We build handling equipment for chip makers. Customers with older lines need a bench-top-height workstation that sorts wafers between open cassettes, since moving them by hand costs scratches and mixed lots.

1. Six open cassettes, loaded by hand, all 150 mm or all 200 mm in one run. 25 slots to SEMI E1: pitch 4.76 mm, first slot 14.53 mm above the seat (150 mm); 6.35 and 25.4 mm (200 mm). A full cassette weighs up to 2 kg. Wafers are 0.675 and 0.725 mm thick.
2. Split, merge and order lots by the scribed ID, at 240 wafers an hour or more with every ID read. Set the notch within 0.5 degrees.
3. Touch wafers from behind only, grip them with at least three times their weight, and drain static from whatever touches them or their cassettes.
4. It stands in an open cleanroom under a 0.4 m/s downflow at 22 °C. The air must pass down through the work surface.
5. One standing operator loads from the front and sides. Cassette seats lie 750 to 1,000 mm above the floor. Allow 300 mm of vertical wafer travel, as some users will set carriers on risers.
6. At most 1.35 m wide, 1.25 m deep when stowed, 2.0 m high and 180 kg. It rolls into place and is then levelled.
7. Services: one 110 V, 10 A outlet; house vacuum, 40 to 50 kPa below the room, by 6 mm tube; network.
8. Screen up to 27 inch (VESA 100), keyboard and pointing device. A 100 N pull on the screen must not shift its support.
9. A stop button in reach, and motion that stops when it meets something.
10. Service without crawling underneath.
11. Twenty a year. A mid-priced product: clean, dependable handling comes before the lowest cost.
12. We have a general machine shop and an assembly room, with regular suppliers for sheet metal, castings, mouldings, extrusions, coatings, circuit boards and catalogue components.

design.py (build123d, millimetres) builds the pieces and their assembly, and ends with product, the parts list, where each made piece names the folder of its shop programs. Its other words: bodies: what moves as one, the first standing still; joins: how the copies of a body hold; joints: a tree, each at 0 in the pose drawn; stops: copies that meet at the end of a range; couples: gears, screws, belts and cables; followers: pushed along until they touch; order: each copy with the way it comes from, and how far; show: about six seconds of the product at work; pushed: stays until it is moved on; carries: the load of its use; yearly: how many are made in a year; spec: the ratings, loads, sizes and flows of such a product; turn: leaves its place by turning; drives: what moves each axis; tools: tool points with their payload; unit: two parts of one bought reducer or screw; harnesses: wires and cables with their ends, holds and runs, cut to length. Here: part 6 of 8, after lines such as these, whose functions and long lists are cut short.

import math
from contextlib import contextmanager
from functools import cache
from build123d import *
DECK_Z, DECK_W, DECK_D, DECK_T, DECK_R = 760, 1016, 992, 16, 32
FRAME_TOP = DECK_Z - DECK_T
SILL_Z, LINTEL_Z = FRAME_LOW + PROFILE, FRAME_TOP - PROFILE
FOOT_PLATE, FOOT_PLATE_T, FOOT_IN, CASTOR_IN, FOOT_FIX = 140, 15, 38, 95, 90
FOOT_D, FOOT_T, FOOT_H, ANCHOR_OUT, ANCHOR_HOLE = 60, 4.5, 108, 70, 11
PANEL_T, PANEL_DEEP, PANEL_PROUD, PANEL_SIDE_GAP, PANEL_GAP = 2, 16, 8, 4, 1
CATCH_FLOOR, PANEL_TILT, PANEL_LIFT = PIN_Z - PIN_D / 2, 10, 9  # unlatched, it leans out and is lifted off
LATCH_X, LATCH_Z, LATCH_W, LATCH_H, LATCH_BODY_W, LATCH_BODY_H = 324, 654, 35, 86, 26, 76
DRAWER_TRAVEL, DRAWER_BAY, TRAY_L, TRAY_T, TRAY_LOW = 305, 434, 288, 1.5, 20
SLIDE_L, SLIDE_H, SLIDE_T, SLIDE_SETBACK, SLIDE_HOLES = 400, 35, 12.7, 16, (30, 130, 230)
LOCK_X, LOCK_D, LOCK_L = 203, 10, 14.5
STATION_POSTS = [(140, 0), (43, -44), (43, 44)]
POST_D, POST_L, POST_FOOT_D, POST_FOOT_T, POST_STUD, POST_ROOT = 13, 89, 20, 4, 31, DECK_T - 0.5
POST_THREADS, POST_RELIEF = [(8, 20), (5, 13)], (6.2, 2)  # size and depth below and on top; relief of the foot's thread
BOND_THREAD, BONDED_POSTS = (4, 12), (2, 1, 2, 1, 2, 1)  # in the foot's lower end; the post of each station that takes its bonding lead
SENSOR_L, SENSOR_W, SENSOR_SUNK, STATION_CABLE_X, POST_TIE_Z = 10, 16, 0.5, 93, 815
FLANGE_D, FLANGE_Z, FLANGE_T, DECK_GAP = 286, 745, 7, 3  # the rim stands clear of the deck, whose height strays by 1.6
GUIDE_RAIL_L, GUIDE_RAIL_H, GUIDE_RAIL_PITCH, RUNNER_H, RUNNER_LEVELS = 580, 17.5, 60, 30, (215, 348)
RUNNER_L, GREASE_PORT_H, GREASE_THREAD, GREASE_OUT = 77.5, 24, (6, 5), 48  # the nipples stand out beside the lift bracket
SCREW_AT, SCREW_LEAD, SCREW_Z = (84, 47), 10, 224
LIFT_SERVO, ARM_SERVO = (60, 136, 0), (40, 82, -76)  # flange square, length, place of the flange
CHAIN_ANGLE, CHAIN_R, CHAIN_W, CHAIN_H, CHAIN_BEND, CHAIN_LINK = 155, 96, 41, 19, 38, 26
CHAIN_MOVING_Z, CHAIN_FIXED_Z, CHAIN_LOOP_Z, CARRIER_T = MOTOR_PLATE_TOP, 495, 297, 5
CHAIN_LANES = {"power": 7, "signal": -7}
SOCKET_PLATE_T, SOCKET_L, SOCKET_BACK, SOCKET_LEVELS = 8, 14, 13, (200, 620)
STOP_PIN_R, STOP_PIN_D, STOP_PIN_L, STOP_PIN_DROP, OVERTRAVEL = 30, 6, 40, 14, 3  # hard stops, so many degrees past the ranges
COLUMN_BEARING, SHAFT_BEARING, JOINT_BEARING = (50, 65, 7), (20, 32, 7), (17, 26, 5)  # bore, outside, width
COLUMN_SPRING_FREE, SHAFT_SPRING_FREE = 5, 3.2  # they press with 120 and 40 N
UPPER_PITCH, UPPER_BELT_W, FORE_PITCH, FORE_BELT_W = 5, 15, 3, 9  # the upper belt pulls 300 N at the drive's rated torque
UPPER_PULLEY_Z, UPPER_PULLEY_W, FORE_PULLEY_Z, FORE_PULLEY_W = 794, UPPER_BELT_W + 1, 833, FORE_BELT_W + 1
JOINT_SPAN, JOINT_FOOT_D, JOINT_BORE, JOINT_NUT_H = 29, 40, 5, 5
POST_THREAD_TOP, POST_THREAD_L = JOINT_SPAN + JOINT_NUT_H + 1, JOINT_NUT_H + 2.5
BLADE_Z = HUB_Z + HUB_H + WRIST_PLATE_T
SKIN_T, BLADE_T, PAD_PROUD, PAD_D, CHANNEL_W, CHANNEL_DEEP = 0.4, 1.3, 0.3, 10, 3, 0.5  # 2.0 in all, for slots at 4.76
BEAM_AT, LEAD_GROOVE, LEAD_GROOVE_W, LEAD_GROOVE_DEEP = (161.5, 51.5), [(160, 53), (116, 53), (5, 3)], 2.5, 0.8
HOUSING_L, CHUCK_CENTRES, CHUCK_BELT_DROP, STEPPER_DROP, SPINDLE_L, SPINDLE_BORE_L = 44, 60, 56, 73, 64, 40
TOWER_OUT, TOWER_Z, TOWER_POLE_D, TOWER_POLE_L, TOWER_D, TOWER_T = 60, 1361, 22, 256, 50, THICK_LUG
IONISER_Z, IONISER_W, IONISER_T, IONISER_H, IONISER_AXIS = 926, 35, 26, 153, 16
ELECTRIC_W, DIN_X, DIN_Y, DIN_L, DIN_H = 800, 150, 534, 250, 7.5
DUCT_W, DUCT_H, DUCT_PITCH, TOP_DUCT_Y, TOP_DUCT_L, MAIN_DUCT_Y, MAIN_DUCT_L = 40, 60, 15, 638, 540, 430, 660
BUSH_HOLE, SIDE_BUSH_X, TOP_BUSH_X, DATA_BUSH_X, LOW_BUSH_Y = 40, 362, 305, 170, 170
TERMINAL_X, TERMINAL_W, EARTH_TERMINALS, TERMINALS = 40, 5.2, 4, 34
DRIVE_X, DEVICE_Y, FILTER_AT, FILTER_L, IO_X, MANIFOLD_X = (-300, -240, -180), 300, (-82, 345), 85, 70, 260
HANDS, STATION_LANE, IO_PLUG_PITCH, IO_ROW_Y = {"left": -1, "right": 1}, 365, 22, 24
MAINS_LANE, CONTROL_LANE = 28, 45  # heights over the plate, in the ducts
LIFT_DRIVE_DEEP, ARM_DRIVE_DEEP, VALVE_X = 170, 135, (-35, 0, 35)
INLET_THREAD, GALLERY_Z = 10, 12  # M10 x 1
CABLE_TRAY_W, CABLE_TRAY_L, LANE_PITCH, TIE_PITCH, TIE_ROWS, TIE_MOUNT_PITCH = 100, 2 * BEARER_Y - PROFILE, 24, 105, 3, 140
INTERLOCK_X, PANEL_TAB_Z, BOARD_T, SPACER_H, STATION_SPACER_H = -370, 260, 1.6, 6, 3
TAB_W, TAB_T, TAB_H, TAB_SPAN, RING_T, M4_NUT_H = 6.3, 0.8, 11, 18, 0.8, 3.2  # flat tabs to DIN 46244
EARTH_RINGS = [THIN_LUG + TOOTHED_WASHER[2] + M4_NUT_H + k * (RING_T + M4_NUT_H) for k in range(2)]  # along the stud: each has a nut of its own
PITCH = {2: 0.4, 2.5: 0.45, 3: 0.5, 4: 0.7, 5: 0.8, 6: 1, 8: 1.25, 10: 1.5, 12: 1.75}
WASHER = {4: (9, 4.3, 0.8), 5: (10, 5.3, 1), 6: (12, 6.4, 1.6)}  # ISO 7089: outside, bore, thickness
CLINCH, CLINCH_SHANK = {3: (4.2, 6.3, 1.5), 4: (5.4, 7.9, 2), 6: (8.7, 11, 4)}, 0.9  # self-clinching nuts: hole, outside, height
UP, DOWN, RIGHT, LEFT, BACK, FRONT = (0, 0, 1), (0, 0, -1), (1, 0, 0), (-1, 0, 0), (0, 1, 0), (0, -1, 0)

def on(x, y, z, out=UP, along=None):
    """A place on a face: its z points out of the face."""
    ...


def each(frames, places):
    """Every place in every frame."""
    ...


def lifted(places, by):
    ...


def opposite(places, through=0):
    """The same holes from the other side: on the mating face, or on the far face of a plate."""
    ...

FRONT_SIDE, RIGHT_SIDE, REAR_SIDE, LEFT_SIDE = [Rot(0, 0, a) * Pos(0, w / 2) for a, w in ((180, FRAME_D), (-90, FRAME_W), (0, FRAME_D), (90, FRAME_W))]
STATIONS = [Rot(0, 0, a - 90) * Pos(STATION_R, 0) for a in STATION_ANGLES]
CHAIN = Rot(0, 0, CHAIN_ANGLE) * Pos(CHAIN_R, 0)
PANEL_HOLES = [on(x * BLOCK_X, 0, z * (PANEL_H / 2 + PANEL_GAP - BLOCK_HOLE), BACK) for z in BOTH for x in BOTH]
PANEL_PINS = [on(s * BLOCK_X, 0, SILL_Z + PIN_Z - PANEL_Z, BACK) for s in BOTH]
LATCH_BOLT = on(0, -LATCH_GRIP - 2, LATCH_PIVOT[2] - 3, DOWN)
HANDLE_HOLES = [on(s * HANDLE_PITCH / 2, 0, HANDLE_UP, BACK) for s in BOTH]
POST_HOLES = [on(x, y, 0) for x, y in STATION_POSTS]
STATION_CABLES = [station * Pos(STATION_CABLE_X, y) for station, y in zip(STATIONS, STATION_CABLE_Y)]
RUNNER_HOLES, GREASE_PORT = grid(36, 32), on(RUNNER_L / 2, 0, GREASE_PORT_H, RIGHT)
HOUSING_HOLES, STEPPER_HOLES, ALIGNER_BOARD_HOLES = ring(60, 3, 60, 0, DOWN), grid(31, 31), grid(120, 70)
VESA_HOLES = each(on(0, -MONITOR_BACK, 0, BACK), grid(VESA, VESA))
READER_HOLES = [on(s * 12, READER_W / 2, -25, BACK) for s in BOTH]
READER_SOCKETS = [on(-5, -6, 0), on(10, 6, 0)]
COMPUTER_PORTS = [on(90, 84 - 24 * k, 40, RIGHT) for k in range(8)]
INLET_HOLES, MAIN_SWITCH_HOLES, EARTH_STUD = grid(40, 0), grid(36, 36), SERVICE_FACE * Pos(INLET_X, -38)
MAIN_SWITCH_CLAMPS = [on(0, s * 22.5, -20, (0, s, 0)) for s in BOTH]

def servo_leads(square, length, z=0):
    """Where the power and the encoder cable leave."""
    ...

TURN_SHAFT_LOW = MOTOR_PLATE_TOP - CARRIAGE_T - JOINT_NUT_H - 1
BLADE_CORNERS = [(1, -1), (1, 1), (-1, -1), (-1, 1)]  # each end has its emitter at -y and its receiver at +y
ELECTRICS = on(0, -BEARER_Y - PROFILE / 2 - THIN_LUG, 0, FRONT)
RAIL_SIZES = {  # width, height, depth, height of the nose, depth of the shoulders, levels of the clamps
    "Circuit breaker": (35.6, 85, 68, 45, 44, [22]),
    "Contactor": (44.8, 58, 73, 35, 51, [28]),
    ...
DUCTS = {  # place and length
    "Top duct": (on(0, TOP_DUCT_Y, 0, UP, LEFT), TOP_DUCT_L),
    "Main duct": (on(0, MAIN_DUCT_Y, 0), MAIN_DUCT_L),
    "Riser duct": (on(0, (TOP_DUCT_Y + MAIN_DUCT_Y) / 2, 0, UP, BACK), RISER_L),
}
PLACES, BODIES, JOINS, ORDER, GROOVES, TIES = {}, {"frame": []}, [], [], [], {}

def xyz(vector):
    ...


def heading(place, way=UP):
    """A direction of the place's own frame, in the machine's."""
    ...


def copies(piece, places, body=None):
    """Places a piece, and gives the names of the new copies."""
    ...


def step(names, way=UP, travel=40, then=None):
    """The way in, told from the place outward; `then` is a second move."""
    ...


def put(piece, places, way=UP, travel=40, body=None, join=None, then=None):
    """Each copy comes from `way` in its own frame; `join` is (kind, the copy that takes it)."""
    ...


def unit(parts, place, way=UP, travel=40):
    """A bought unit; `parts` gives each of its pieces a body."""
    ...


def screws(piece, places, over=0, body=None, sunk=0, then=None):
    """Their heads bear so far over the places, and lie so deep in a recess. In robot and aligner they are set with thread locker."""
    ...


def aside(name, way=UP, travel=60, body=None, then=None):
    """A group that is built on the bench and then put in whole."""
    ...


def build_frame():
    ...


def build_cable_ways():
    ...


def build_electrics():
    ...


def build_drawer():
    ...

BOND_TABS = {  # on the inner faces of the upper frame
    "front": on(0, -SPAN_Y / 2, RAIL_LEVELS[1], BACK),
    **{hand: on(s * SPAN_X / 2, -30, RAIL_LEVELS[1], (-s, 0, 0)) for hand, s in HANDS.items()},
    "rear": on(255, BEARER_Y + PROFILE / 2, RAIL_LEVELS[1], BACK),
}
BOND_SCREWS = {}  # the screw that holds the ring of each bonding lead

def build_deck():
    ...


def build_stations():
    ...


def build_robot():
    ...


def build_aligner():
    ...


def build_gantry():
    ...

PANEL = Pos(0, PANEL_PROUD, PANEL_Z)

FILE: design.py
PANEL_PIVOT = FRONT_SIDE * Pos(0, PANEL_PROUD - PANEL_T, SILL_Z + CATCH_FLOOR)
LATCHES = {name: FRONT_SIDE * Pos(s * LATCH_X, PANEL_PROUD, LATCH_Z) for name, s in (("left latch", 1), ("right latch", -1))}


def earthed_panel(piece, side, x):
    """A panel with a tab for its earth lead."""
    panel = put(piece, side * PANEL)
    put("Weld tab", side * on(x, PANEL_PROUD - PANEL_T, PANEL_TAB_Z, FRONT), join=("weld", panel))
    return panel


def build_panels():
    for duct, (place, _) in DUCTS.items():
        put(duct + " cover", lifted(ELECTRICS * place, DUCT_H), UP, 10, join=("snap", duct + "-1"))
    leaning = heading(PANEL_PIVOT * Rot(-PANEL_TILT, 0, 0))
    with aside("front panel", leaning, PANEL_LIFT, "front panel", then=(0, -160, 0)):
        panel = earthed_panel("Front panel", FRONT_SIDE, -150)
        put("Panel pin", opposite(each(FRONT_SIDE * PANEL, PANEL_PINS), PANEL_T), join=("weld", panel))
        put("Interlock magnet", FRONT_SIDE * on(INTERLOCK_X, PANEL_PROUD - PANEL_T, LINTEL_Z - 12.5, FRONT), join=("glue", panel))
        for name, place in LATCHES.items():
            housing, _ = unit({"Latch housing": None, "Latch lever": name}, place, BACK)
            JOINS.append([housing, panel, "snap"])
    ORDER[-1]["turn"] = {"at": xyz(PANEL_PIVOT.position), "axis": heading(PANEL_PIVOT, LEFT), "angle": PANEL_TILT}
    for name, place in LATCHES.items():
        step(copies("Cap screw M4x25", place * LATCH_BOLT, name), DOWN, 90, then=(0, 60, 0))
    for name, piece, side, x in (("left", "Side panel", LEFT_SIDE, -330), ("right", "Side panel", RIGHT_SIDE, 330), ("rear", "Rear panel", REAR_SIDE, 400)):
        with aside(name + " panel", heading(side, BACK)):
            earthed_panel(piece, side, x)
    screws("Button screw M5x12", each(each([LEFT_SIDE, REAR_SIDE, RIGHT_SIDE], PANEL), PANEL_HOLES))


for build in (build_frame, build_cable_ways, build_electrics, build_drawer, build_deck, build_robot, build_aligner, build_gantry, build_stations, build_panels):
    build()


# ---------------------------------------------------------------- parts list

def made(material, finish, *names):
    return {name: {"folder": name.lower().replace(" ", "_"), "material": material, "finish": finish} for name in names}


def bought(what, material, finish, grams):
    return {"bought": what, "material": material, "finish": finish, "grams": grams}


def sold_as(what, parts):
    """The pieces of one bought unit: material, finish and grams of each."""
    return {name: bought(what, *data) for name, data in parts.items()}


def tapped(places, d, depth, pitch=None, male=False):
    return [{"male": male, "d": d, "pitch": pitch or PITCH[d], "from": xyz(p.position), "to": xyz((p * Pos(0, 0, -depth)).position)} for p in each(places, Pos())]


def stud(d, top, length, pitch=None):
    return tapped(Pos(0, 0, top), d, length, pitch, True)


def timing_belt(pitch, width, length, grams):
    return {**bought(f"timing belt round-tooth {pitch} mm, {width} wide, endless, {length} long", "rubber", "black rubber", grams), "flexible": True}


PLATE, SHEET, EXTRUSION, STAINLESS = "aluminium 6061-T6", "aluminium 5052-H32", "aluminium 6063-T6", "stainless steel 303"
ANODISED, BLACK, WHITE, GREY = "aluminium", "#141416 paint", "#f4f5f7 paint", "#a9aaa8 paint"
BLACK_PLASTIC, GREY_PLASTIC = "black plastic", "light grey plastic"
SCREW_STANDARDS = {"Cap screw": "ISO4762", "Button screw": "ISO7380", "Sunk screw": "ISO10642", "Set screw": "ISO4026", "Hex screw": "ISO4017", "Dowel pin": "ISO2338"}

PIECES = {
    # Cabinet and console
    **made(EXTRUSION, ANODISED, "Corner post", "Long rail", "Side rail", "Crossbar"),
    **made(PLATE, ANODISED, "Foot plate", "Robot plate", "Panel block", "Catch block", "Rack post"),
    **made(PLATE, WHITE, "Panel pin"),
    **made(SHEET, ANODISED, "Rating plate"),
    **made(SHEET, WHITE, "Front panel", "Side panel", "Rear panel", "Floor pan", "Service plate"),
    **made("phenolic laminate", "#141416 plastic", "Deck", "Trackball shelf"),  # its ESD grade
    **made("steel DC01", BLACK, "Drawer tray", "Drawer bracket"),
    **made(SHEET, BLACK, "Drawer front", "Button plate", "Stop plate"),
    **made("foam", "black rubber", "Palm rest"),
    "Corner bracket": bought("corner bracket 40 x 40 for profile, slot 8", "aluminium A380", ANODISED, 32),
    "Slot nut M8": bought("T-slot nut for profile, slot 8, M8, steel, toothed for earthing", "mild steel", "zinc steel", 12),
    "Slot nut M5": bought("T-slot nut for profile, slot 8, M5, steel, toothed for earthing", "mild steel", "zinc steel", 14),
    "Levelling foot": bought("levelling foot 60 with anchor lug, M12 x 80", "mild steel", "zinc steel", 240),
    **sold_as("swivel castor 50, stem M10, for 60 kg", {"Castor fork": ("mild steel", "zinc steel", 95), "Castor wheel": ("PA6", GREY_PLASTIC, 38)}),
    **sold_as("flush lever latch, snap-in, over-centre", {
        "Latch housing": ("PA6-GF30", BLACK_PLASTIC, 18),
        "Latch lever": ("PA6-GF30", BLACK_PLASTIC, 22),
    }),
    **sold_as(f"ball-bearing slide {SLIDE_H} x {SLIDE_L}, travel {DRAWER_TRAVEL}", {
        "Slide channel": ("mild steel", "zinc steel", 220),
        "Slide runner": ("mild steel", "zinc steel", 140),
    }),
    "Drawer handle": bought("bow handle 8, 127 centres, M4", PLATE, ANODISED, 24),
    **sold_as("miniature cam lock 10, quarter turn", {
        "Lock barrel": ("zinc", "chrome", 6),
        "Lock plug": ("zinc", "chrome", 4),
        "Lock cam": ("mild steel", "zinc steel", 2),
    }),
    "Keyboard": bought("compact USB keyboard 5 V", "ABS", BLACK_PLASTIC, 380),
    **sold_as("USB trackball 5 V", {"Trackball body": ("ABS", "#70747c plastic", 120), "Trackball ball": ("resin", "#8c1c2c plastic", 40)}),
    "Cable bush": bought("cable bush for a 16 hole", "rubber", "black rubber", 3),
    "Gantry bush": bought("cable bush for a 40 hole", "rubber", "black rubber", 7),
    "Tie mount": bought("self-adhesive cable tie mount 19 x 19", "PA6", "white plastic", 0.8),
    "Stop guard": bought("guard ring 92 for a 22 mm emergency stop", "PA6", "#e6c619 plastic", 75),
    **sold_as("emergency stop switch 22 mm, mushroom head 40, 2 NC, with screw-on contact block", {
        "Stop button body": ("PA6", BLACK_PLASTIC, 14),
        "Stop button head": ("PA6", "red plastic", 14),
        "Stop button contacts": ("PA6", GREY_PLASTIC, 34),
    }),
    **sold_as("push button switch 16 mm, 1 NO, 24 V", {
        "Start button body": ("brass C360", "chrome", 22),
        "Start button cap": ("PC", "#12281e plastic", 5),
    }),
    "Power lamp": bought("LED pilot lamp 16 mm, 24 V 0.3 W", "PC", "white plastic", 9),
    "Panel nut M16": bought("panel nut M16 x 1", "brass C360", "chrome", 4),

    # Stations
    **made(PLATE, ANODISED, "Platform", "Bar locator", "Guide block", "Corner block"),
    **made(STAINLESS, "stainless steel", "Post foot", "Station post"),
    **made("FR4", "green plastic", "Station board", "Mapping board", "Aligner board", "IO board"),
    "Presence sensor": bought("reflective optical sensor for a board, 5 V 20 mA", "PC", BLACK_PLASTIC, 1.5),

    # Robot
    **made(PLATE, ANODISED, "Robot base", "Spine", "Stay", "Robot flange", "Screw stand", "Lift motor mount", "Lift socket plate", "Arm socket plate"),
    **made(PLATE, ANODISED, "Lift bracket", "Carriage plate", "Motor plate", "Turn mount", "Reach mount", "Chain carrier", "Column"),
    **made(PLATE, ANODISED, "Reach pulley", "Turn pulley", "Hub cap", "Shoulder pulley", "Elbow sleeve", "Elbow pulley", "Wrist pulley"),
    **made(PLATE, ANODISED, "Upper link", "Upper lid", "Forearm", "Forearm lid", "Wrist hub", "Blade clamp"),
    **made(PLATE, BLACK, "Wrist plate", "Wrist cover"),
    **made(PLATE, "black anodised", "Blade", "Blade skin"),
    **made(SHEET, ANODISED, "Right shell", "Left shell", "Front shell", "Skirt cover"),
    **made("stainless steel 304", "stainless steel", "Arm shaft", "Turn shaft", "Turn shaft head"),
    **made(STAINLESS, "stainless steel", "Elbow post", "Wrist post", "Upper idler stud", "Forearm idler stud", "Stop ring"),
    **made("PEEK ESD", BLACK_PLASTIC, "Blade pad", "Chuck"),
    **sold_as("profile rail 20, 580 long, with two carriages, 17.8 kN", {
        "Lift rail": ("bearing steel", "ground steel", 1280),
        "Lift runner": ("bearing steel", "ground steel", 300),
    }),
    **sold_as("ball screw and nut 16 x 10, thread 520 long, 10.8 kN", {
        "Ball screw": ("bearing steel", "bright steel", 810),
        "Ball nut": ("bearing steel", "grey steel", 241),
    }),
    **sold_as("fixed screw support, journal 12, two angular contact bearings, flange 44 square", {
        "Screw support": ("steel C45", "blackened steel", 130),
        "Screw support inner": ("bearing steel", "ground steel", 25),
    }),
    **sold_as("AC servo motor 60 flange, 110 V 400 W, 3000 rpm, absolute encoder, with 24 V brake", {
        "Lift motor case": ("aluminium and steel", "black paint", 1357),
        "Lift motor shaft": ("steel C45", "steel", 203),
    }),
    **sold_as("AC servo motor 40 flange, 110 V 100 W, absolute encoder, with planetary gearbox 15:1", {
        "Gearmotor case": ("aluminium and steel", "black paint", 1085),
        "Gearmotor shaft": ("steel C45", "steel", 95),
    }),
    **sold_as("thin section bearing 50 x 65 x 7, radial, clearance C3, 6.1 kN", {
        "Bearing 6810 inner ring": ("bearing steel", "ground steel", 21),
        "Bearing 6810 outer ring": ("bearing steel", "ground steel", 30),
    }),
    **{f"Bearing {size} {part} ring": {"bought": f"BEARING {size}"} for size in (6000, 6200, 6800, 6803, 6804) for part in ("inner", "outer")},
    **{name: bought(f"timing pulley round-tooth 5 mm, 20 teeth, bore {bore}", PLATE, ANODISED, 32) for name, bore in (("Drive pinion", 13), ("Lift pinion", 14))},
    "Screw pinion": bought("timing pulley round-tooth 5 mm, 20 teeth, without flanges, bore 10 with keyway", PLATE, ANODISED, 30),
    "Screw key": bought("parallel key DIN6885 A 3 x 3 x 16, steel C45", "steel C45", "bright steel", 1.08),
    "Column wave washer": {**bought(f"wave spring washer for bearing 6810, 64.5 x 57 x 0.7, free height {COLUMN_SPRING_FREE}, 120 N", "spring steel", "bright steel", 3.9), "flexible": True},
    "Shaft wave washer": {**bought(f"wave spring washer for a 26 seat, 25.6 x 21.4 x 0.3, free height {SHAFT_SPRING_FREE}, 40 N", "spring steel", "bright steel", 0.365), "flexible": True},
    **{f"Lock nut M{d}": bought(f"bearing lock nut M{d} x 1", "steel C45", "blackened steel", grams) for d, grams in ((12, 13), (17, 13))},
    "Preload nut M17": bought("self-locking bearing nut M17 x 1, with friction ring", "steel C45", "blackened steel", 13),
    "Grease elbow": bought("swivel elbow M6 x 0.75 with extension and grease nipple DIN 71412 A", "mild steel", "zinc steel", 24),
    "Lift belt": timing_belt(5, 15, 250, 14),
    "Drive belt": timing_belt(5, 15, 390, 22),
    "Upper belt": timing_belt(UPPER_PITCH, UPPER_BELT_W, 565, 32),
    "Forearm belt": timing_belt(FORE_PITCH, FORE_BELT_W, 501, 10),
    "Buffer": bought("rubber buffer 15 x 10, stud M4", "rubber", "black rubber", 5),
    "Robot fan": bought("fan 60 x 15, 24 V 2 W", "PBT-GF30", BLACK_PLASTIC, 45),
    "Drag chain": bought("drag chain 15 x 30 inside, R 38, travel 340", "PA6-GF30", BLACK_PLASTIC, 105),
    "Chain end": bought("end bracket for drag chain 15 x 30", "PA6-GF30", BLACK_PLASTIC, 3),
    "Robot socket": bought("panel socket M23, 19 poles, 160 V 8 A, thread M20 x 1.5", "zinc", "chrome", 32),
    "Lift power socket": bought("power panel socket M23, 5 poles and leading earth, 630 V 28 A, thread M20 x 1.5", "zinc", "chrome", 38),
    "Arm power socket": bought("power panel socket M17, 6 poles and leading earth, 630 V 14 A, thread M20 x 1.5", "zinc", "chrome", 28),
    "Robot port": bought("push-in fitting M5 for tube 4", "brass C360", "chrome", 4),
    "Inner port": bought("push-in fitting M5 for tube 3", "brass C360", "chrome", 4),
    "Beam emitter": bought("side-view infrared LED head 6 x 7 x 0.75 with leads, 1.3 V 20 mA", "PC", BLACK_PLASTIC, 0.1),
    "Beam receiver": bought("side-view phototransistor head 6 x 7 x 0.75 with slit and leads, 5 V", "PC", BLACK_PLASTIC, 0.1),
    "Circlip": {**bought("shaft circlip DIN 471 10 x 1, groove 9.6 x 1.1", "spring steel", "blackened steel", 0.4), "flexible": True},
    "Shaft liner": bought("PTFE tube 14 x 12, 495 long, one end flared", "PTFE", "white plastic", 44),
    "Elbow liner": bought("PTFE tube 5 x 4, 53 long, one end flared", "PTFE", "white plastic", 0.9),
    "Wrist liner": bought("PTFE tube 5 x 4, 39 long, one end flared", "PTFE", "white plastic", 0.6),
    "Wire bush": bought("rubber bush 14 x 2 x 3", "rubber", "black rubber", 0.6),
    "Port seal": {"bought": "ORING 4x1", "material": "FKM"},
    "Joint seal": {"bought": "ORING 14x1.5", "material": "FKM"},
    "Hose barb": bought("barbed fitting M3 for tube 3 x 2", STAINLESS, "stainless steel", 0.5),
    "Hose elbow": bought("barbed swivel elbow M3 for tube 3 x 2", STAINLESS, "stainless steel", 1.6),

    # Aligner
    **made(PLATE, GREY, "Aligner top", "Aligner end", "Sensor bridge"),
    **made(SHEET, GREY, "Aligner cover"),
    **made(PLATE, ANODISED, "Aligner base", "Aligner shelf", "Stepper plate", "Aligner foot", "Spindle housing", "Chuck pulley"),
    **made(STAINLESS, "stainless steel", "Chuck spindle"),
    **sold_as("stepper motor NEMA 17 x 40, 24 V 1.2 A, 0.4 N m", {
        "Stepper case": ("aluminium and steel", "black paint", 228),
        "Stepper shaft": ("steel C45", "steel", 52),
    }),
    **sold_as("rotary union M5 for tube 4, vacuum", {
        "Rotary union body": ("brass C360", "chrome", 12),
        "Rotary union stem": (STAINLESS, "stainless steel", 3),
    }),
    "Stepper pinion": bought("timing pulley round-tooth 3 mm, 20 teeth, bore 5", PLATE, ANODISED, 9),
    "Chuck belt": timing_belt(3, 6, 246, 3),
    "Earthing brush": bought("carbon-fibre earthing brush on a tinned holder", "brass C260", "zinc steel", 8),
    "Line sensor": bought("line sensor module 64 mm, 5 V 0.5 W", "PC", BLACK_PLASTIC, 35),
    "Edge lamp": bought("collimated LED line lamp 64 mm, 5 V 0.5 W", "PC", BLACK_PLASTIC, 25),

    # Gantry
    **made(EXTRUSION, ANODISED, "Left upright", "Right upright", "Reader rail"),
    **made(PLATE, ANODISED, "Gusset", "Reader spacer"),
    **made(PLATE, BLACK, "Reader bracket"),
    **made("steel DC01", BLACK, "Tilt bracket", "Monitor bracket"),
    **made(SHEET, ANODISED, "Tower bracket"),
    "Pivot screw": bought("shoulder screw 8 x 3.2, M6", "mild steel", "blackened steel", 8),
    "Profile cap": bought("end cap 40 x 40 for profile", "PA6-GF30", BLACK_PLASTIC, 6),
    **sold_as("monitor 27 inch, 110 V 30 W, VESA 100", {
        "Monitor": ("ABS", "#1c1c1e plastic", 2900),
        "Screen bed": ("foam", "black rubber", 3),
        "Monitor screen": ("glass", "#0c0c0e plastic", 900),
    }),
    "Reader": bought("wafer ID reader camera with lamp, powered over Ethernet, 6 W", PLATE, BLACK, 420),
    "Reader plug": bought("screened plug M12, 8 poles", "zinc", "stainless steel", 24),
    "Reader blind plug": bought("blind plug M12", "PA6", "#8496a4 plastic", 4),
    "Ioniser plug": bought("moulded plug M12, 4 poles", "TPE", BLACK_PLASTIC, 10),
    **sold_as("nozzle ioniser with its own blower, 24 V 3 W", {"Ioniser": ("ABS", "#b4b4ac plastic", 170), "Ioniser nozzle": ("brass C360", "brass", 50)}),
    **sold_as("signal tower 50, three LED lamps on a pole, 24 V 3 W", {
        "Tower pole": (PLATE, ANODISED, 190),
        "Green lamp": ("PC", "green plastic", 40),
        "Amber lamp": ("PC", "orange plastic", 40),
        "Red lamp": ("PC", "red plastic", 40),
    }),
    "Pole nut M22": bought("panel nut M22 x 1.5", "mild steel", "zinc steel", 18),

    # Electrics and vacuum
    **made("galvanised steel DX51D", "zinc steel", "Electrical plate", "Computer shelf", "Cable tray"),
    **made("steel DC01", BLACK, "Drip tray"),
    **made(PLATE, ANODISED, "Vacuum manifold"),
    "DIN rail": bought(f"mounting rail 35 x 7.5, {DIN_L} long", "mild steel", "zinc steel", 90),
    **{duct: bought(f"slotted wiring duct 40 x 60, {length} long", "PVC", GREY_PLASTIC, round(0.3 * length)) for duct, (_, length) in DUCTS.items()},
    **{duct + " cover": bought(f"snap-on cover for wiring duct 40, {length} long", "PVC", GREY_PLASTIC, round(0.1 * length)) for duct, (_, length) in DUCTS.items()},
    **{f"Jumper {poles}-pole": bought(f"plug-in bridge for rail terminals, {poles} poles, 24 A", "copper", "red plastic", poles) for poles in (2, 3)},
    "End stop": bought("snap-on end stop for rail 35", "PA6-GF30 V0", GREY_PLASTIC, 6),
    "Plate bush": bought("grommet for a 40 hole in sheet", "rubber", "black rubber", 4),
    "Earth stud": {"bought": "ISO7380 M4x20", "finish": "stainless steel"},
    "Toothed washer M4": bought("toothed lock washer DIN 6797 A 4.3, stainless", "stainless spring steel 301", "stainless steel", 0.1),
    "Earth tab": bought("double earthing tab 6.3 x 0.8, hole 5.3, toothed", "brass C260", "zinc steel", 2),
    "Weld tab": bought("stud-welding earthing tab 6.3 x 0.8", SHEET, ANODISED, 0.3),
    "Circuit breaker": bought("circuit breaker 2-pole C10, 5 kA", "PA6-GF30 V0", GREY_PLASTIC, 136),
    "Contactor": bought("contactor 3-pole 9 A with 1 NC mirror contact, coil 24 V 2 W with suppressor", "PA6-GF30 V0", GREY_PLASTIC, 130),
    "Safety relay": bought("safety relay, two channels, 24 V 2 W", "PA6-GF30 V0", "yellow plastic", 193),
    "Power supply": bought("rail power supply 110 V to 24 V 5 A", "aluminium and steel", ANODISED, 432),
    "Terminal": bought("rail terminal 2.5 mm2", "PA6-GF30 V0", GREY_PLASTIC, 7),
    "Earth terminal": bought("rail earth terminal 2.5 mm2", "PA6-GF30 V0", "green plastic", 10),
    "Lift drive": bought("servo drive 110 V for a 400 W motor, with safe torque off and dynamic brake", "PC-ABS V0", BLACK_PLASTIC, 1000),
    "Arm drive": bought("servo drive 110 V for a 100 W motor, with safe torque off and dynamic brake", "PC-ABS V0", BLACK_PLASTIC, 800),
    "Line filter": bought("mains filter 250 V 10 A, finger-safe screw terminals", "mild steel", "zinc steel", 260),
    "Computer": bought("fanless industrial computer 110 V 60 W", PLATE, "dark grey paint", 3200),
    "Mains inlet": bought("mains inlet IEC 60320 C14, 10 A", "PA6-GF30 V0", BLACK_PLASTIC, 12),
    **sold_as("rotary main switch 2-pole 16 A", {"Main switch": ("PA6-GF30 V0", BLACK_PLASTIC, 70), "Main switch knob": ("PA6", "red plastic", 9)}),
    "Network coupler": bought("keystone coupler RJ45", "ABS", BLACK_PLASTIC, 8),
    "Interlock switch": bought("coded magnetic safety switch, 2 contacts, 24 V", "PBT-GF30", "red plastic", 25),
    "Interlock magnet": bought("coded magnet for a safety switch", "PBT-GF30", "red plastic", 14),
    "Vacuum bulkhead": bought("push-in bulkhead union for tube 6, M14 x 1", "brass C360", "chrome", 30),
    "Vacuum fitting": bought("push-in fitting M10 x 1 for tube 6", "brass C360", "chrome", 11),
    "Vacuum filter": bought("in-line vacuum filter M5 for tube 4", "PC", "white plastic", 6),
    "Vacuum switch": bought("vacuum switch M5, 24 V", "PBT-GF30", BLACK_PLASTIC, 14),
    "Vacuum valve": bought("latching solenoid valve 3/2 for vacuum, 24 V 1 W", "PBT-GF30", BLACK_PLASTIC, 35),

    # Screws and nuts
    **{name: {"bought": name.replace(kind, standard), "finish": "stainless steel"} for name in PLACES for kind, standard in SCREW_STANDARDS.items() if name.startswith(kind)},
    **{f"Dowel pin 6x{length}": bought(f"hardened dowel pin 6 m6 x {length}, steel, ISO 8734", "hardened steel, 60 HRC", "ground steel", grams) for length, grams in ((20, 4.4), (STOP_PIN_L, 8.9))},  # the hard stops
    "Board spacer": bought("spacer sleeve 6 x 3.2 x 6", "PA6", "white plastic", 0.15),
    "Mapping spacer": bought("spacer sleeve 5 x 2.7 x 4", "PA6", "white plastic", 0.06),
    "Station spacer": bought("spacer sleeve 6 x 3.2 x 3", "PA6", "white plastic", 0.08),
    **{f"Washer M{m}": {"bought": f"ISO7089 M{m}", "finish": "stainless steel"} for m in WASHER},
    **{f"Clinch nut M{m}": {"bought": f"CLINCH M{m}"} for m in CLINCH},
    "Nut M4": {"bought": "ISO4032 M4"},
    "Self-locking nut M4": {"bought": "ISO10511 M4"},
    "Nut M5": {"bought": "ISO4032 M5"},
    "Nut M6": {"bought": "ISO4032 M6"},
    "Nut M8": {"bought": "ISO4032 M8"},
    "Thin nut M10": {"bought": "ISO4035 M10x0.75"},
    "Thin nut M12": {"bought": "ISO4035 M12"},
    "Thin nut M14": {"bought": "ISO4035 M14x1"},
}

THREADS = {
    "Slot nut M8": tapped(Pos(0, 0, 1.2), 8, 7.6),
    "Slot nut M5": tapped(Pos(0, 0, 1.2), 5, 7.6),
    "Foot plate": tapped(Pos(-FOOT_IN, -FOOT_IN), 12, FOOT_PLATE_T) + tapped(Pos(-CASTOR_IN, -CASTOR_IN), 10, FOOT_PLATE_T),
    "Levelling foot": stud(12, FOOT_H, 80),
    "Castor fork": stud(10, 15, 15),
    "Latch lever": tapped(LATCH_BOLT, 4, 6),
    "Slide channel": tapped([on(0, y, 0, RIGHT) for y in SLIDE_HOLES], 4, 3),
    "Slide runner": tapped([on(-SLIDE_T, y, 0, LEFT) for y in SLIDE_HOLES], 4, 6),
    "Drawer handle": tapped(HANDLE_HOLES, 4, 10),
    "Lock barrel": stud(LOCK_D, 0, 14, 0.75),
    "Lock plug": tapped(on(0, 0, -LOCK_L - 1.8, DOWN), 3, 6),
    "Stop button body": stud(22, 0, 13, 1.5),
    "Stop button contacts": tapped(Pos(), 22, 9, 1.5),
    "Start button body": stud(16, -1, 11, 1),
    "Power lamp": stud(16, -1, 11, 1),
    "Panel nut M16": tapped(Pos(0, 0, 4), 16, 4, 1),
    "Deck": tapped(each(STATIONS, POST_HOLES), 8, DECK_T),
    "Post foot": stud(8, 0, POST_ROOT) + stud(8, POST_STUD, POST_STUD - POST_FOOT_T) + tapped(on(0, 0, -POST_ROOT, DOWN), *BOND_THREAD),
    "Station post": tapped(on(0, 0, -POST_L, DOWN), *POST_THREADS[0]) + tapped(Pos(), *POST_THREADS[1]),
    "Lift runner": tapped(lifted(RUNNER_HOLES, RUNNER_H), 5, 7) + tapped(GREASE_PORT, GREASE_THREAD[0], GREASE_THREAD[1] + 1, 0.75),
    "Grease elbow": stud(GREASE_THREAD[0], 0, GREASE_THREAD[1], 0.75),
    "Ball screw": stud(16, FLANGE_Z - SCREW_Z - 1, FLANGE_Z - SCREW_Z - 1, SCREW_LEAD) + stud(12, -28, 14, 1),
    "Ball nut": tapped(Pos(), 16, 57, SCREW_LEAD),
    "Turn shaft": stud(JOINT_BEARING[0], TURN_SHAFT_LOW - UPPER_PULLEY_Z + POST_THREAD_L, POST_THREAD_L, 1),
    **{name: stud(JOINT_BEARING[0], POST_THREAD_TOP, POST_THREAD_L, 1) for name in ("Elbow post", "Wrist post")},
    "Lock nut M12": tapped(Pos(0, 0, 8), 12, 8, 1),
    **{name: tapped(Pos(0, 0, JOINT_NUT_H), 17, JOINT_NUT_H, 1) for name in ("Lock nut M17", "Preload nut M17")},
    **{name: tapped(on(0, 14, 0, BACK), 4, 14 - bore) for name, bore in (("Screw pinion", 6.4), ("Drive pinion", 8.8), ("Lift pinion", 9.3))},
    "Stepper pinion": tapped(on(0, 6.5, 8, BACK), 3, 4),
    "Buffer": stud(4, 0, 10),
    **{name: stud(3, 0, 3) for name in ("Hose barb", "Hose elbow")},
    "Stepper case": tapped(STEPPER_HOLES, 3, 4.5),
    "Rotary union stem": stud(5, 4, 4),
    "Chuck spindle": tapped(on(0, 0, -SPINDLE_L, DOWN), 5, 7),
    "Pivot screw": stud(6, 0, 9),
    "Monitor": tapped(VESA_HOLES, 4, 10),
    "Reader": tapped(READER_HOLES, 4, 8) + tapped(lifted(READER_SOCKETS, 10), 12, 10, 1, True),
    "Ioniser": tapped(Pos(IONISER_AXIS, 0, IONISER_H + 10), 12, 10, 1, True),
    **{name: tapped(Pos(0, 0, 8), 12, 8, 1) for name in ("Reader plug", "Reader blind plug", "Ioniser plug")},
    "Tower pole": stud(TOWER_POLE_D, 10, 31, 1.5),
    "Pole nut M22": tapped(Pos(0, 0, 6), TOWER_POLE_D, 6, 1.5),
    "Main switch": tapped(MAIN_SWITCH_HOLES, 4, 10),
    "Vacuum bulkhead": stud(14, 0, 24, 1),
    "Vacuum fitting": stud(INLET_THREAD, 0, 4, 1),
    **{name: stud(5, 0, 4) for name in ("Vacuum filter", "Vacuum switch", "Robot port", "Inner port")},
    **{name: stud(20, 0, SOCKET_BACK, 1.5) for name in ("Robot socket", "Lift power socket", "Arm power socket")},
}


# ---------------------------------------------------------------- wiring

UPPER, LOWER = 1, -1
MAINS_COLOURS = {"PE": "green-yellow", "L": "black", "N": "white"}
MAINS_POLES = list(MAINS_COLOURS)


def tie(copy, place):
    return {"tie": copy, "at": xyz(place.position), "along": heading(place, RIGHT)}


def ties(*names):
    return {name: tie(*TIES[name]) for name in names}


def row_run(name, pitch=TIE_MOUNT_PITCH, first=1):
    """A run along a row of ties: their names, with the lengths between them."""
    names = [each_tie for each_tie in TIES if each_tie[:-2] == name][first - 1:]
    return [word for each_tie in names for word in (pitch + 1, each_tie)][1:]


def tray_run(name, first=1):
    """A run along a cable tray, from the rear forward."""
    return row_run(name + " tray", TIE_PITCH, first)


def tied(harness):
    """The ties that its runs name."""
    words = [word for run in harness["runs"] for word in (run["via"] if isinstance(run, dict) else run) if isinstance(word, str)]
    return ties(*(word for word in words if word in TIES and word not in harness["ends"]))


def end(copy, by, place, **more):
    """A cable's end on a copy; the place is in that piece's frame, with its z the way out."""
    piece, number = copy.rsplit("-", 1)
    place = PLACES[piece][int(number) - 1] * place
    return {"on": copy, "by": by, "at": xyz(place.position), "out": heading(place), "row": heading(place, RIGHT), **more}


def poles(copy, by, place, pins, pitch):
    """Single wire ends, evenly about the place along its x; `pins` are their names, or their count."""
    pins = [str(k + 1) for k in range(pins)] if isinstance(pins, int) else pins
    return end(copy, by, place, pins={pin: end(copy, by, place * Pos((k - (len(pins) - 1) / 2) * pitch, 0))["at"] for k, pin in enumerate(pins)})


def clamps(copy, side, pins, pitch, x=0, row=0):
    """Ferrules in the upper or lower clamps of a device on the rail."""
    _, height, *_, levels = RAIL_SIZES[copy.rsplit("-", 1)[0]]
    return poles(copy, "ferrule", on(x, side * height / 2, levels[row], (0, side, 0)), pins, pitch)


def terminals(first, count=4, side=LOWER, every=1):
    return clamps(f"Terminal-{first}", side, count, every * TERMINAL_W, (count - 1) * every * TERMINAL_W / 2)


def mains_terminals(group, side):
    """One of the three earth, line and neutral terminals each."""
    return clamps(f"Earth terminal-{group + 1}", side, MAINS_POLES, 3 * TERMINAL_W, 3 * TERMINAL_W)


def on_plate(*points):
    return through(ELECTRICS, *points)


def ducted(lane, ends, ways):
    """Breakouts and runs from each end through a slot into the nearer duct, and along ducts and riser at the height of a lane.

    `ways` gives the points on the plate that lead from an end to its duct, where this isn't a clamp that faces it.
    """
    places = {name: ways.get(name, [])[-1:] or [(ELECTRICS.inverse() * Pos(one["at"])).position] for name, one in ends.items()}
    holds, runs = {}, [{"via": ["Top 0", 0, *on_plate((0, DIN_Y, lane)), "Main 0"], "in": "Riser duct-1"}]
    for duct, level in (("Top", TOP_DUCT_Y), ("Main", MAIN_DUCT_Y)):
        entries = {name: (round(x / DUCT_PITCH) * DUCT_PITCH, y, z) for name, [(x, y, z)] in places.items() if (y > DIN_Y) == (level > DIN_Y)}
        turns = {name: slot - DUCT_PITCH * (1 if slot > 0 else -1) for name, (slot, _, _) in entries.items()}
        stops = sorted({0, *sorted(turns.values())[1:-1]})  # the outermost run on to the next breakout
        holds |= {f"{duct} {x}": {"at": on_plate((x, level, lane))[0], "along": list(RIGHT)} for x in stops}
        runs += [{"via": [f"{duct} {a}", b - a, f"{duct} {b}"], "in": f"{duct} duct-1"} for a, b in zip(stops, stops[1:])]
        for name, (slot, y, z) in entries.items():
            entry = [(slot, level + math.copysign(DUCT_W / 2, y - level), (z + lane) / 2), (slot, level, lane)] * (abs(y - level) > DUCT_W / 2)
            via = [name, 0, *on_plate(*ways.get(name, []), *entry), f"{duct} {min(max(turns[name], stops[0]), stops[-1])}"]
            runs.append({"via": via, "dressed": True, **({"cover": "sleeve"} if name in ways else {})})
    return holds, runs


def leads(size, *rows):
    """Each row is a net, its colour, its amps, and the pins that it links one after another."""
    return [[net, a, b, f"{size} {colour}", amps] for net, colour, amps, *pins in rows for a, b in zip(pins, pins[1:])]


def mains_pair(stage, amps, *ends):
    return leads("1.5 mm2", *([pole + stage, MAINS_COLOURS[pole], amps, *(f"{name}.{pole}" for name in ends)] for pole in "LN"))


def earth_wires(*pairs):
    return leads("1.5 mm2", *(["PE", MAINS_COLOURS["PE"], 0, *pair] for pair in pairs))


def mains_cores(stage, amps):
    """Net, pole, colour and amps of each core."""
    return [(pole + stage, pole, MAINS_COLOURS[pole], amps) for pole in "LN"] + [("PE", "PE", MAINS_COLOURS["PE"], 0)]


def mains_cord(start, finish, amps):
    cores = [[net, pole, str(k + 1), *core] for k, (net, pole, *core) in enumerate(mains_cores("3", amps))]
    return {"kind": "3x1 cable", "d": 6.4, "from": start, "to": finish, "cores": cores}


SERVOS = {  # motor, its sizes, drive, its depth, amps
    "lift": ("Lift motor case-1", LIFT_SERVO, "Lift drive-1", LIFT_DRIVE_DEEP, 4.4),
    "turn": ("Gearmotor case-1", ARM_SERVO, "Arm drive-1", ARM_DRIVE_DEEP, 1.7),
    "reach": ("Gearmotor case-2", ARM_SERVO, "Arm drive-2", ARM_DRIVE_DEEP, 1.7),
}
MOTOR_CORES = {"U": "red", "V": "white", "W": "black", "PE": "green-yellow"}

ENCODER_CORES = {"5V": "red", "0V": "black", "D+": "blue", "D-": "white"}
SERVO_SOCKETS = {  # copy, plug, and the poles of each axis; the last of a motor's is the leading earth contact
    "lift power": ("Lift power socket-1", "M23 6", {"lift": (1, 2, 6, 3)}),
    "lift signal": ("Robot socket-1", "M23 19", {"lift": (1, 2, 3, 4)}),
    "arm power": ("Arm power socket-1", "M17 7", {"turn": (1, 2, 3, 7), "reach": (4, 5, 6, 7)}),
    "arm signal": ("Robot socket-2", "M23 19", {"turn": (1, 2, 3, 4), "reach": (5, 6, 7, 8)}),
}
SERVO_CABLES = {
    "lift power": ("4x0.5 screened cable", 5.8, MOTOR_CORES),
    "lift signal": ("4x0.14 screened chain cable", 4.5, ENCODER_CORES),
    "arm power": ("4x0.25 screened chain cable", 5.2, MOTOR_CORES),
    "arm signal": ("4x0.14 screened chain cable", 4.5, ENCODER_CORES),
}


def cable(kind, d, start, finish, cores, first=1):
    """`cores` gives each net its colour and amps; at the start they take the pins from `first` on."""
    return {"kind": kind, "d": d, "from": start, "to": finish, "cores": [[net, str(first + n), str(n + 1), *core] for n, (net, core) in enumerate(cores.items())]}


def wires(size, start, finish, cores, first=1):
    return [[net, f"{start}.{first + n}", f"{finish}.{n + 1}", f"{size} {colour}", amps] for n, (net, (colour, amps)) in enumerate(cores.items())]


def through(frame, *points):
    """Way points that are given in a module's frame."""
    return [xyz((frame * Pos(point)).position) for point in points]


BRAKE_CORES = {"SWITCHED": ("brown", 0.3), "BRAKE -": ("blue", 0.3)}
FAN_CORES = {"+24V": ("red", 0.09), "GND": ("black", 0.09)}
STATION_CORES = {"+5V": ("brown", 0.05), "SMALL": ("white", 0.001), "LARGE": ("black", 0.001), "GND": ("blue", 0.05)}
IONISER_CORES = {"+24V": ("brown", 0.13), "ION_ON": ("white", 0.01), "GND": ("blue", 0.13), "ION_OK": ("black", 0.01)}
TOWER_CORES = {"+24V": ("brown", 0.13), "RED": ("red", 0.05), "AMBER": ("orange", 0.05), "GREEN": ("green", 0.05)}
MAPPING_CORES = {"+5V": ("brown", 0.05), "MAP1": ("white", 0.005), "MAP2": ("black", 0.005), "GND": ("blue", 0.05)}
ALIGNER_CORES = {"+24V": ("brown", 0.7), "GND": ("white", 0.7), "BUS_A": ("green", 0.02), "BUS_B": ("yellow", 0.02)}
ALIGNER_FEED = {"+24V>SWITCHED" if net == "+24V" else net: core for net, core in ALIGNER_CORES.items()}
BOND_CORE = {"PE": ("green-yellow", 0)}
STEPPER_CORES = {"COIL_A1": ("black", 1.2), "COIL_A2": ("green", 1.2), "COIL_B1": ("red", 1.2), "COIL_B2": ("blue", 1.2)}
LINE_SENSOR_CORES = {"+5V": ("red", 0.1), "START": ("white", 0.001), "CLOCK": ("yellow", 0.001), "VIDEO": ("green", 0.001), "GND": ("black", 0.1)}
EDGE_LAMP_CORES = {"+5V": ("red", 0.1), "LAMP": ("blue", 0.1)}
INTERLOCK_CORES = {"STOP1": ("brown", 0.03), "S12": ("white", 0.03), "STOP2": ("blue", 0.03), "S22": ("black", 0.03)}
FIELD_TERMINALS = {  # the first of each row; the field's cable takes the lower clamps
    "ioniser": (11, IONISER_CORES), "tower": (15, TOWER_CORES), "brake": (19, BRAKE_CORES), "fan": (21, FAN_CORES),
    "mapping": (23, MAPPING_CORES), "aligner": (27, ALIGNER_CORES), "interlock": (31, INTERLOCK_CORES),
}


def servo_harness(line, inside, runs, ends=None, cables=(), loose=(), holds=None, after="@arm socket plate"):
    """From one of the robot's sockets to the motors (inside) or to their drives.

    The screens pass by the sockets' shells. At a drive, the motor's is clamped with its earth core, and the encoder's takes pole 5.
    `ends`, `cables` and the `loose` wires are what else takes this way.
    """
    (module, use), (kind, d, colours), (socket, by, axes) = line.split(), SERVO_CABLES[line], SERVO_SOCKETS[line]
    plug = end(socket, "solder", on(0, 0, -SOCKET_BACK, DOWN), pitch=2.5 if use == "power" else 1.5) if inside else end(socket, by, Pos(0, 0, SOCKET_L), keyed=f"insert coded for the {module}")
    ends, cables = {"socket": plug, **(ends or {})}, list(cables)
    for axis, pins in axes.items():
        motor, size, drive, depth, amps = SERVOS[axis]
        if inside:
            ends[axis] = end(motor, "lead", servo_leads(*size)[use == "signal"])
        elif use == "power":
            ends[axis] = end(drive, "ferrule", on(-8, -42, depth - 5, UP, BACK))
        else:
            ends[axis] = end(drive, "Micro-Fit 2x3", on(8, -46, depth), keyed="cut to reach its own drive")
        nets = [net if net == "PE" else f"{axis.upper()} {net}" for net in colours]
        cores = [[net, str(pin), str(n), colour, amps if use == "power" else 0.15] for n, (net, pin, colour) in enumerate(zip(nets, pins, colours.values()), 1)]
        cables.append({"kind": kind, "d": d, "from": "socket", "to": axis, "cores": cores})
    harness = {"name": f"{'Robot' if inside else 'Cabinet'} {line}", "after": after if inside else "Right shell-1"}
    return harness | {"ends": ends, "holds": holds or {}, "runs": runs, "cables": cables, "wires": list(loose)}


def beam_harness():
    """The leads of the four heads are bonded into the blade's grooves, and rise through its middle to the mapping board."""
    ends, runs, leads, z = {}, [], [], BLADE_Z + SKIN_T + LEAD_GROOVE_DEEP / 2
    for k, (sx, sy) in enumerate(BLADE_CORNERS):
        number, piece = k // 2 + 1, "emitter" if sy < 0 else "receiver"
        head, plug = f"{piece} {number}", f"beam {number}"
        ends[head] = end(f"Beam {piece}-{number}", "lead", on(-3 * sx, sy * (LEAD_GROOVE[0][1] - BEAM_AT[1]), LEAD_GROOVE_DEEP / 2, (-sx, 0, 0)), pitch=0.7)
        ends[plug] = {"board": "Mapping board-1", "ref": f"J{number + 1}", "after": "Mapping board-1", "fitted_in_place": True, "keyed": "cut to reach its own socket"}
        way = [(*LEAD_GROOVE[1], z), (9, 4.8, z), (*LEAD_GROOVE[2], z + 3)] + [(7, 1, 884)] * (sy < 0)
        runs.append({"via": [head, 188 if sy < 0 else 180, *([sx * u, sy * v, w] for u, v, w in way), plug], "cover": "bonded", "dressed": True})
        cores = {f"LED{number}": ("red", 0.02), "GND": ("black", 0.02)} if sy < 0 else {"+5V": ("orange", 0.001), f"LIGHT{number}": ("white", 0.001)}
        leads += wires("AWG32 PTFE", plug, head, cores, 2 + sy)
    return {"name": "Beam leads", "after": "Beam receiver-2", "ends": ends, "runs": runs, "wires": leads}


def chain_ties(use):
    """Strain relief at both ends of the drag chain; power and signal each have a lane."""
    return {
        "fixed": tie(TIES["fixed " + use][0], CHAIN * on(CHAIN_LANES[use], -CHAIN_BEND, CHAIN_FIXED_Z + 12, BACK, DOWN)),
        "moving": tie("Chain carrier-1", CHAIN * on(CHAIN_LANES[use], CHAIN_BEND, CHAIN_MOVING_Z + 10, FRONT, DOWN)),
        "carriage": tie(*TIES["carriage " + use]),
    }


def station_harness(hand, trunk):
    """The sensor leads of one side: each is tied to its outer post and goes down through the deck to the IO board."""
    s, ends, cables = HANDS[hand], {}, []
    holds = {name: tie(*TIES[f"{hand} {name}"]) for name in ("front", "side", "rear", "top", "lane")}
    holds["duct"] = {"at": [IO_X + 5 + s * 120, -222, MAIN_DUCT_Y], "along": list(RIGHT)}
    runs = [["top", 132, "lane", trunk, [s * 362, -232, 462], [s * 330, -240, 436], "duct"], ["front", 240, [s * 335, -325, 698], [s * 355, -240, 685], "top"], ["side", 150, "rear", 120, [s * 402, -212, 688], "top"]]
    ways = [  # length to the first hold under the deck, a point on the way, that hold, length from the duct to the plug
        (210, [s * 240, -410, 720], "front", 180),
        (215, [s * 390, -205, 700], "top", 150),
        (270, [s * 430, 85, 700], "side", 125),
    ]
    for k, (length, point, hold, tail) in enumerate(ways):
        number = k + (1 if s < 0 else 4)
        board, post, plug = [f"{name} {number}" for name in ("station", "post", "input")]
        bush = [xyz((STATION_CABLES[number - 1] * Pos(0, 0, z)).position) for z in (DECK_Z + 4, FRAME_TOP)]
        ends[board] = {"board": f"Station board-{number}", "ref": "J1"}
        ends[plug] = {"board": "IO board-1", "ref": f"J{10 + number}", "keyed": "cut to reach its own socket"}
        holds[post] = tie(f"Station post-{3 * number - 2}", STATIONS[number - 1] * on(STATION_POSTS[0][0] - POST_D / 2 - 2.5, 0, POST_TIE_Z, LEFT, UP))
        runs += [[board, 45, post, length, *bush, point, hold], ["duct", tail, [IO_X + 5 + s * (2 * k + 1) * DUCT_PITCH, -214, 410], plug]]
        cores = {f"{net}>{net}{number}" if net in ("SMALL", "LARGE") else net: core for net, core in STATION_CORES.items()}
        cables.append(cable("4x0.14 cable", 3.9, board, plug, cores))
    return {"name": f"Stations {hand}", "after": f"@station {len(STATIONS)}", "ends": ends, "holds": holds, "runs": runs, "cables": cables}


def drive_way(axis, x, y, lane):
    """From a drive's face up over its top, and down to the lane."""
    *_, drive, depth, _ = SERVOS[axis]
    x += end(drive, "ferrule", Pos())["at"][0]
    return [(x, DEVICE_Y + y, depth + 24), (x, 394, depth + 24), (x, 394, lane)]


def mains_harness():
    """The drives are looped from one to the next, with twin ferrules."""
    drives = {axis: poles(drive, "ferrule", on(-8, 20, depth - 5, UP, BACK), MAINS_POLES, 5) for axis, (*_, drive, depth, _) in SERVOS.items()}
    ends = {
        "breaker in": clamps("Circuit breaker-1", UPPER, "LN", 17.8),
        "breaker out": clamps("Circuit breaker-1", LOWER, "LN", 17.8),
        "filter in": poles("Line filter-1", "ferrule", on(-FILTER_L / 2, 0, MAINS_LANE, LEFT), "LN", 28),
        "filter out": poles("Line filter-1", "ferrule", on(FILTER_L / 2, 0, MAINS_LANE, RIGHT), MAINS_POLES, 14),
        "filtered": mains_terminals(1, LOWER),
        "drive branch": mains_terminals(1, UPPER),
        "supply branch": mains_terminals(2, LOWER),
        "supply": clamps("Power supply-1", LOWER, MAINS_POLES, 7.5),
        "earth in": clamps("Earth terminal-1", UPPER, 1, 0),
        **{f"K{k} {name}": clamps(f"Contactor-{k}", side, "LN", 7.5, -11.25) for k in (1, 2) for name, side in (("in", UPPER), ("out", LOWER))},
        "reach": drives["reach"],
        "stripped": {"by": "strip", "at": on_plate((5 * DUCT_PITCH, TOP_DUCT_Y, MAINS_LANE))[0], "along": list(RIGHT)},
    }
    ways = {"reach": drive_way("reach", -8, 20, MAINS_LANE)}
    ways |= {name: [(FILTER_AT[0] + s * 62, y, MAINS_LANE) for y in (FILTER_AT[1], 390)] for name, s in (("filter in", -1), ("filter out", 1))}
    holds, runs = ducted(MAINS_LANE, ends, ways)
    ends |= drives | {
        "computer branch": mains_terminals(3, UPPER),
        "computer": end("Computer-1", "C13", COMPUTER_PORTS[7]),
        "switch": poles("Main switch-1", "ferrule", MAIN_SWITCH_CLAMPS[0], "LN", 14),
        "stud": earth_ring(1, RIGHT),
        "feed": {"by": "strip", "at": [245, 400, 150], "along": list(BACK)},
    }
    bush = on_plate((TOP_BUSH_X + 4, 610, -30), (TOP_BUSH_X, TOP_DUCT_Y, 0), (275, TOP_DUCT_Y, 22))
    runs += [["switch", 80, "feed"], ["stud", 110, "feed"], ["reach", 95, "turn"], ["turn", 130, "lift"]]
    runs += [["computer", 200, "cord", 148, "cord right", 140, "mains tray 1"], ["mains duct", 204, *on_plate((100, 640, 22), (75, 618, 26)), "computer branch"]]
    runs += [{"via": ["feed", 250, "mains floor", 66, *tray_run("mains"), 148, "mains low", 154, "mains middle", 146, "mains high", 230, *bush, "mains duct"], "cover": "sleeve"}]
    runs += [["mains duct", 138, "stripped"]]
    stages = [
        ("1", 8.2, "switch", "feed"), ("1", 8.2, "stripped", "breaker in"), ("2", 8.2, "breaker out", "filter in"), ("3", 8.2, "filter out", "filtered"), ("3", 1, "supply branch", "supply"),
        ("3", 6.3, "drive branch", "K1 in"), ("4", 6.3, "K1 out", "K2 in"), ("5", 6.3, "K2 out", "reach"), ("5", 5.2, "reach", "turn"), ("5", 4.1, "turn", "lift"),
    ]
    earths = earth_wires(("stud.1", "feed.PE"), ("stripped.PE", "earth in.1"), ("filtered.PE", "filter out.PE"), ("supply branch.PE", "supply.PE"), ("drive branch.PE", "reach.PE", "turn.PE", "lift.PE"))
    feed = {"kind": "3x1.5 cable", "d": 7.1, "from": "feed", "to": "stripped", "cores": [[net, pole, pole, *core] for net, pole, *core in mains_cores("1", 8.2)]}
    harness = {"name": "Mains", "after": "Computer-1", "ends": ends, "holds": holds, "runs": runs}
    return harness | {"wires": [wire for stage in stages for wire in mains_pair(*stage)] + earths, "cables": [feed, mains_cord("computer branch", "computer", 0.6)]}


def earth_ring(layer, way):
    """A ring terminal between two nuts of the earth stud."""
    return end("Earth stud-1", "ring M4", on(0, 0, -EARTH_RINGS[layer], way, DOWN))


def earth_tab(number, side):
    return end(f"Earth tab-{number}", "spade 6.3", on(side * TAB_SPAN / 2, 0, TAB_H, UP, BACK))


def earth_lead(name, after, start, finish, *run):
    return {"name": name + " earth", "after": after, "ends": {"from": start, "to": finish}, "runs": [["from", *run, "to"]], "wires": earth_wires(("from.1", "to.1"))}


def bond_ring(name, way):
    """The ring under a bonding screw's head; the lead leaves along a way of the screw's frame."""
    screw = BOND_SCREWS[name]
    ring_end = end(screw, "ring " + screw.split()[-1].split("x")[0], on(0, 0, -RING_T, way, UP))
    return ring_end | {"after": screw}


def bonding_lead(name, plugged, way, tab, side, *run):
    """From what carries a wafer to a tab on the frame, where it is `plugged` after that step."""
    number = PLACES["Earth tab"].index(BOND_TABS[tab]) + 1
    return earth_lead(name, BOND_SCREWS[name], bond_ring(name, way), earth_tab(number, side) | {"after": plugged}, *run)


def twin(start, finish, amps, *cores):
    """A two-core control cable; each core is a net and its pin at either end."""
    return {"kind": "2x0.25 cable", "d": 3.8, "from": start, "to": finish, "cores": [[*core, colour, amps] for core, colour in zip(cores, ("brown", "white"))]}
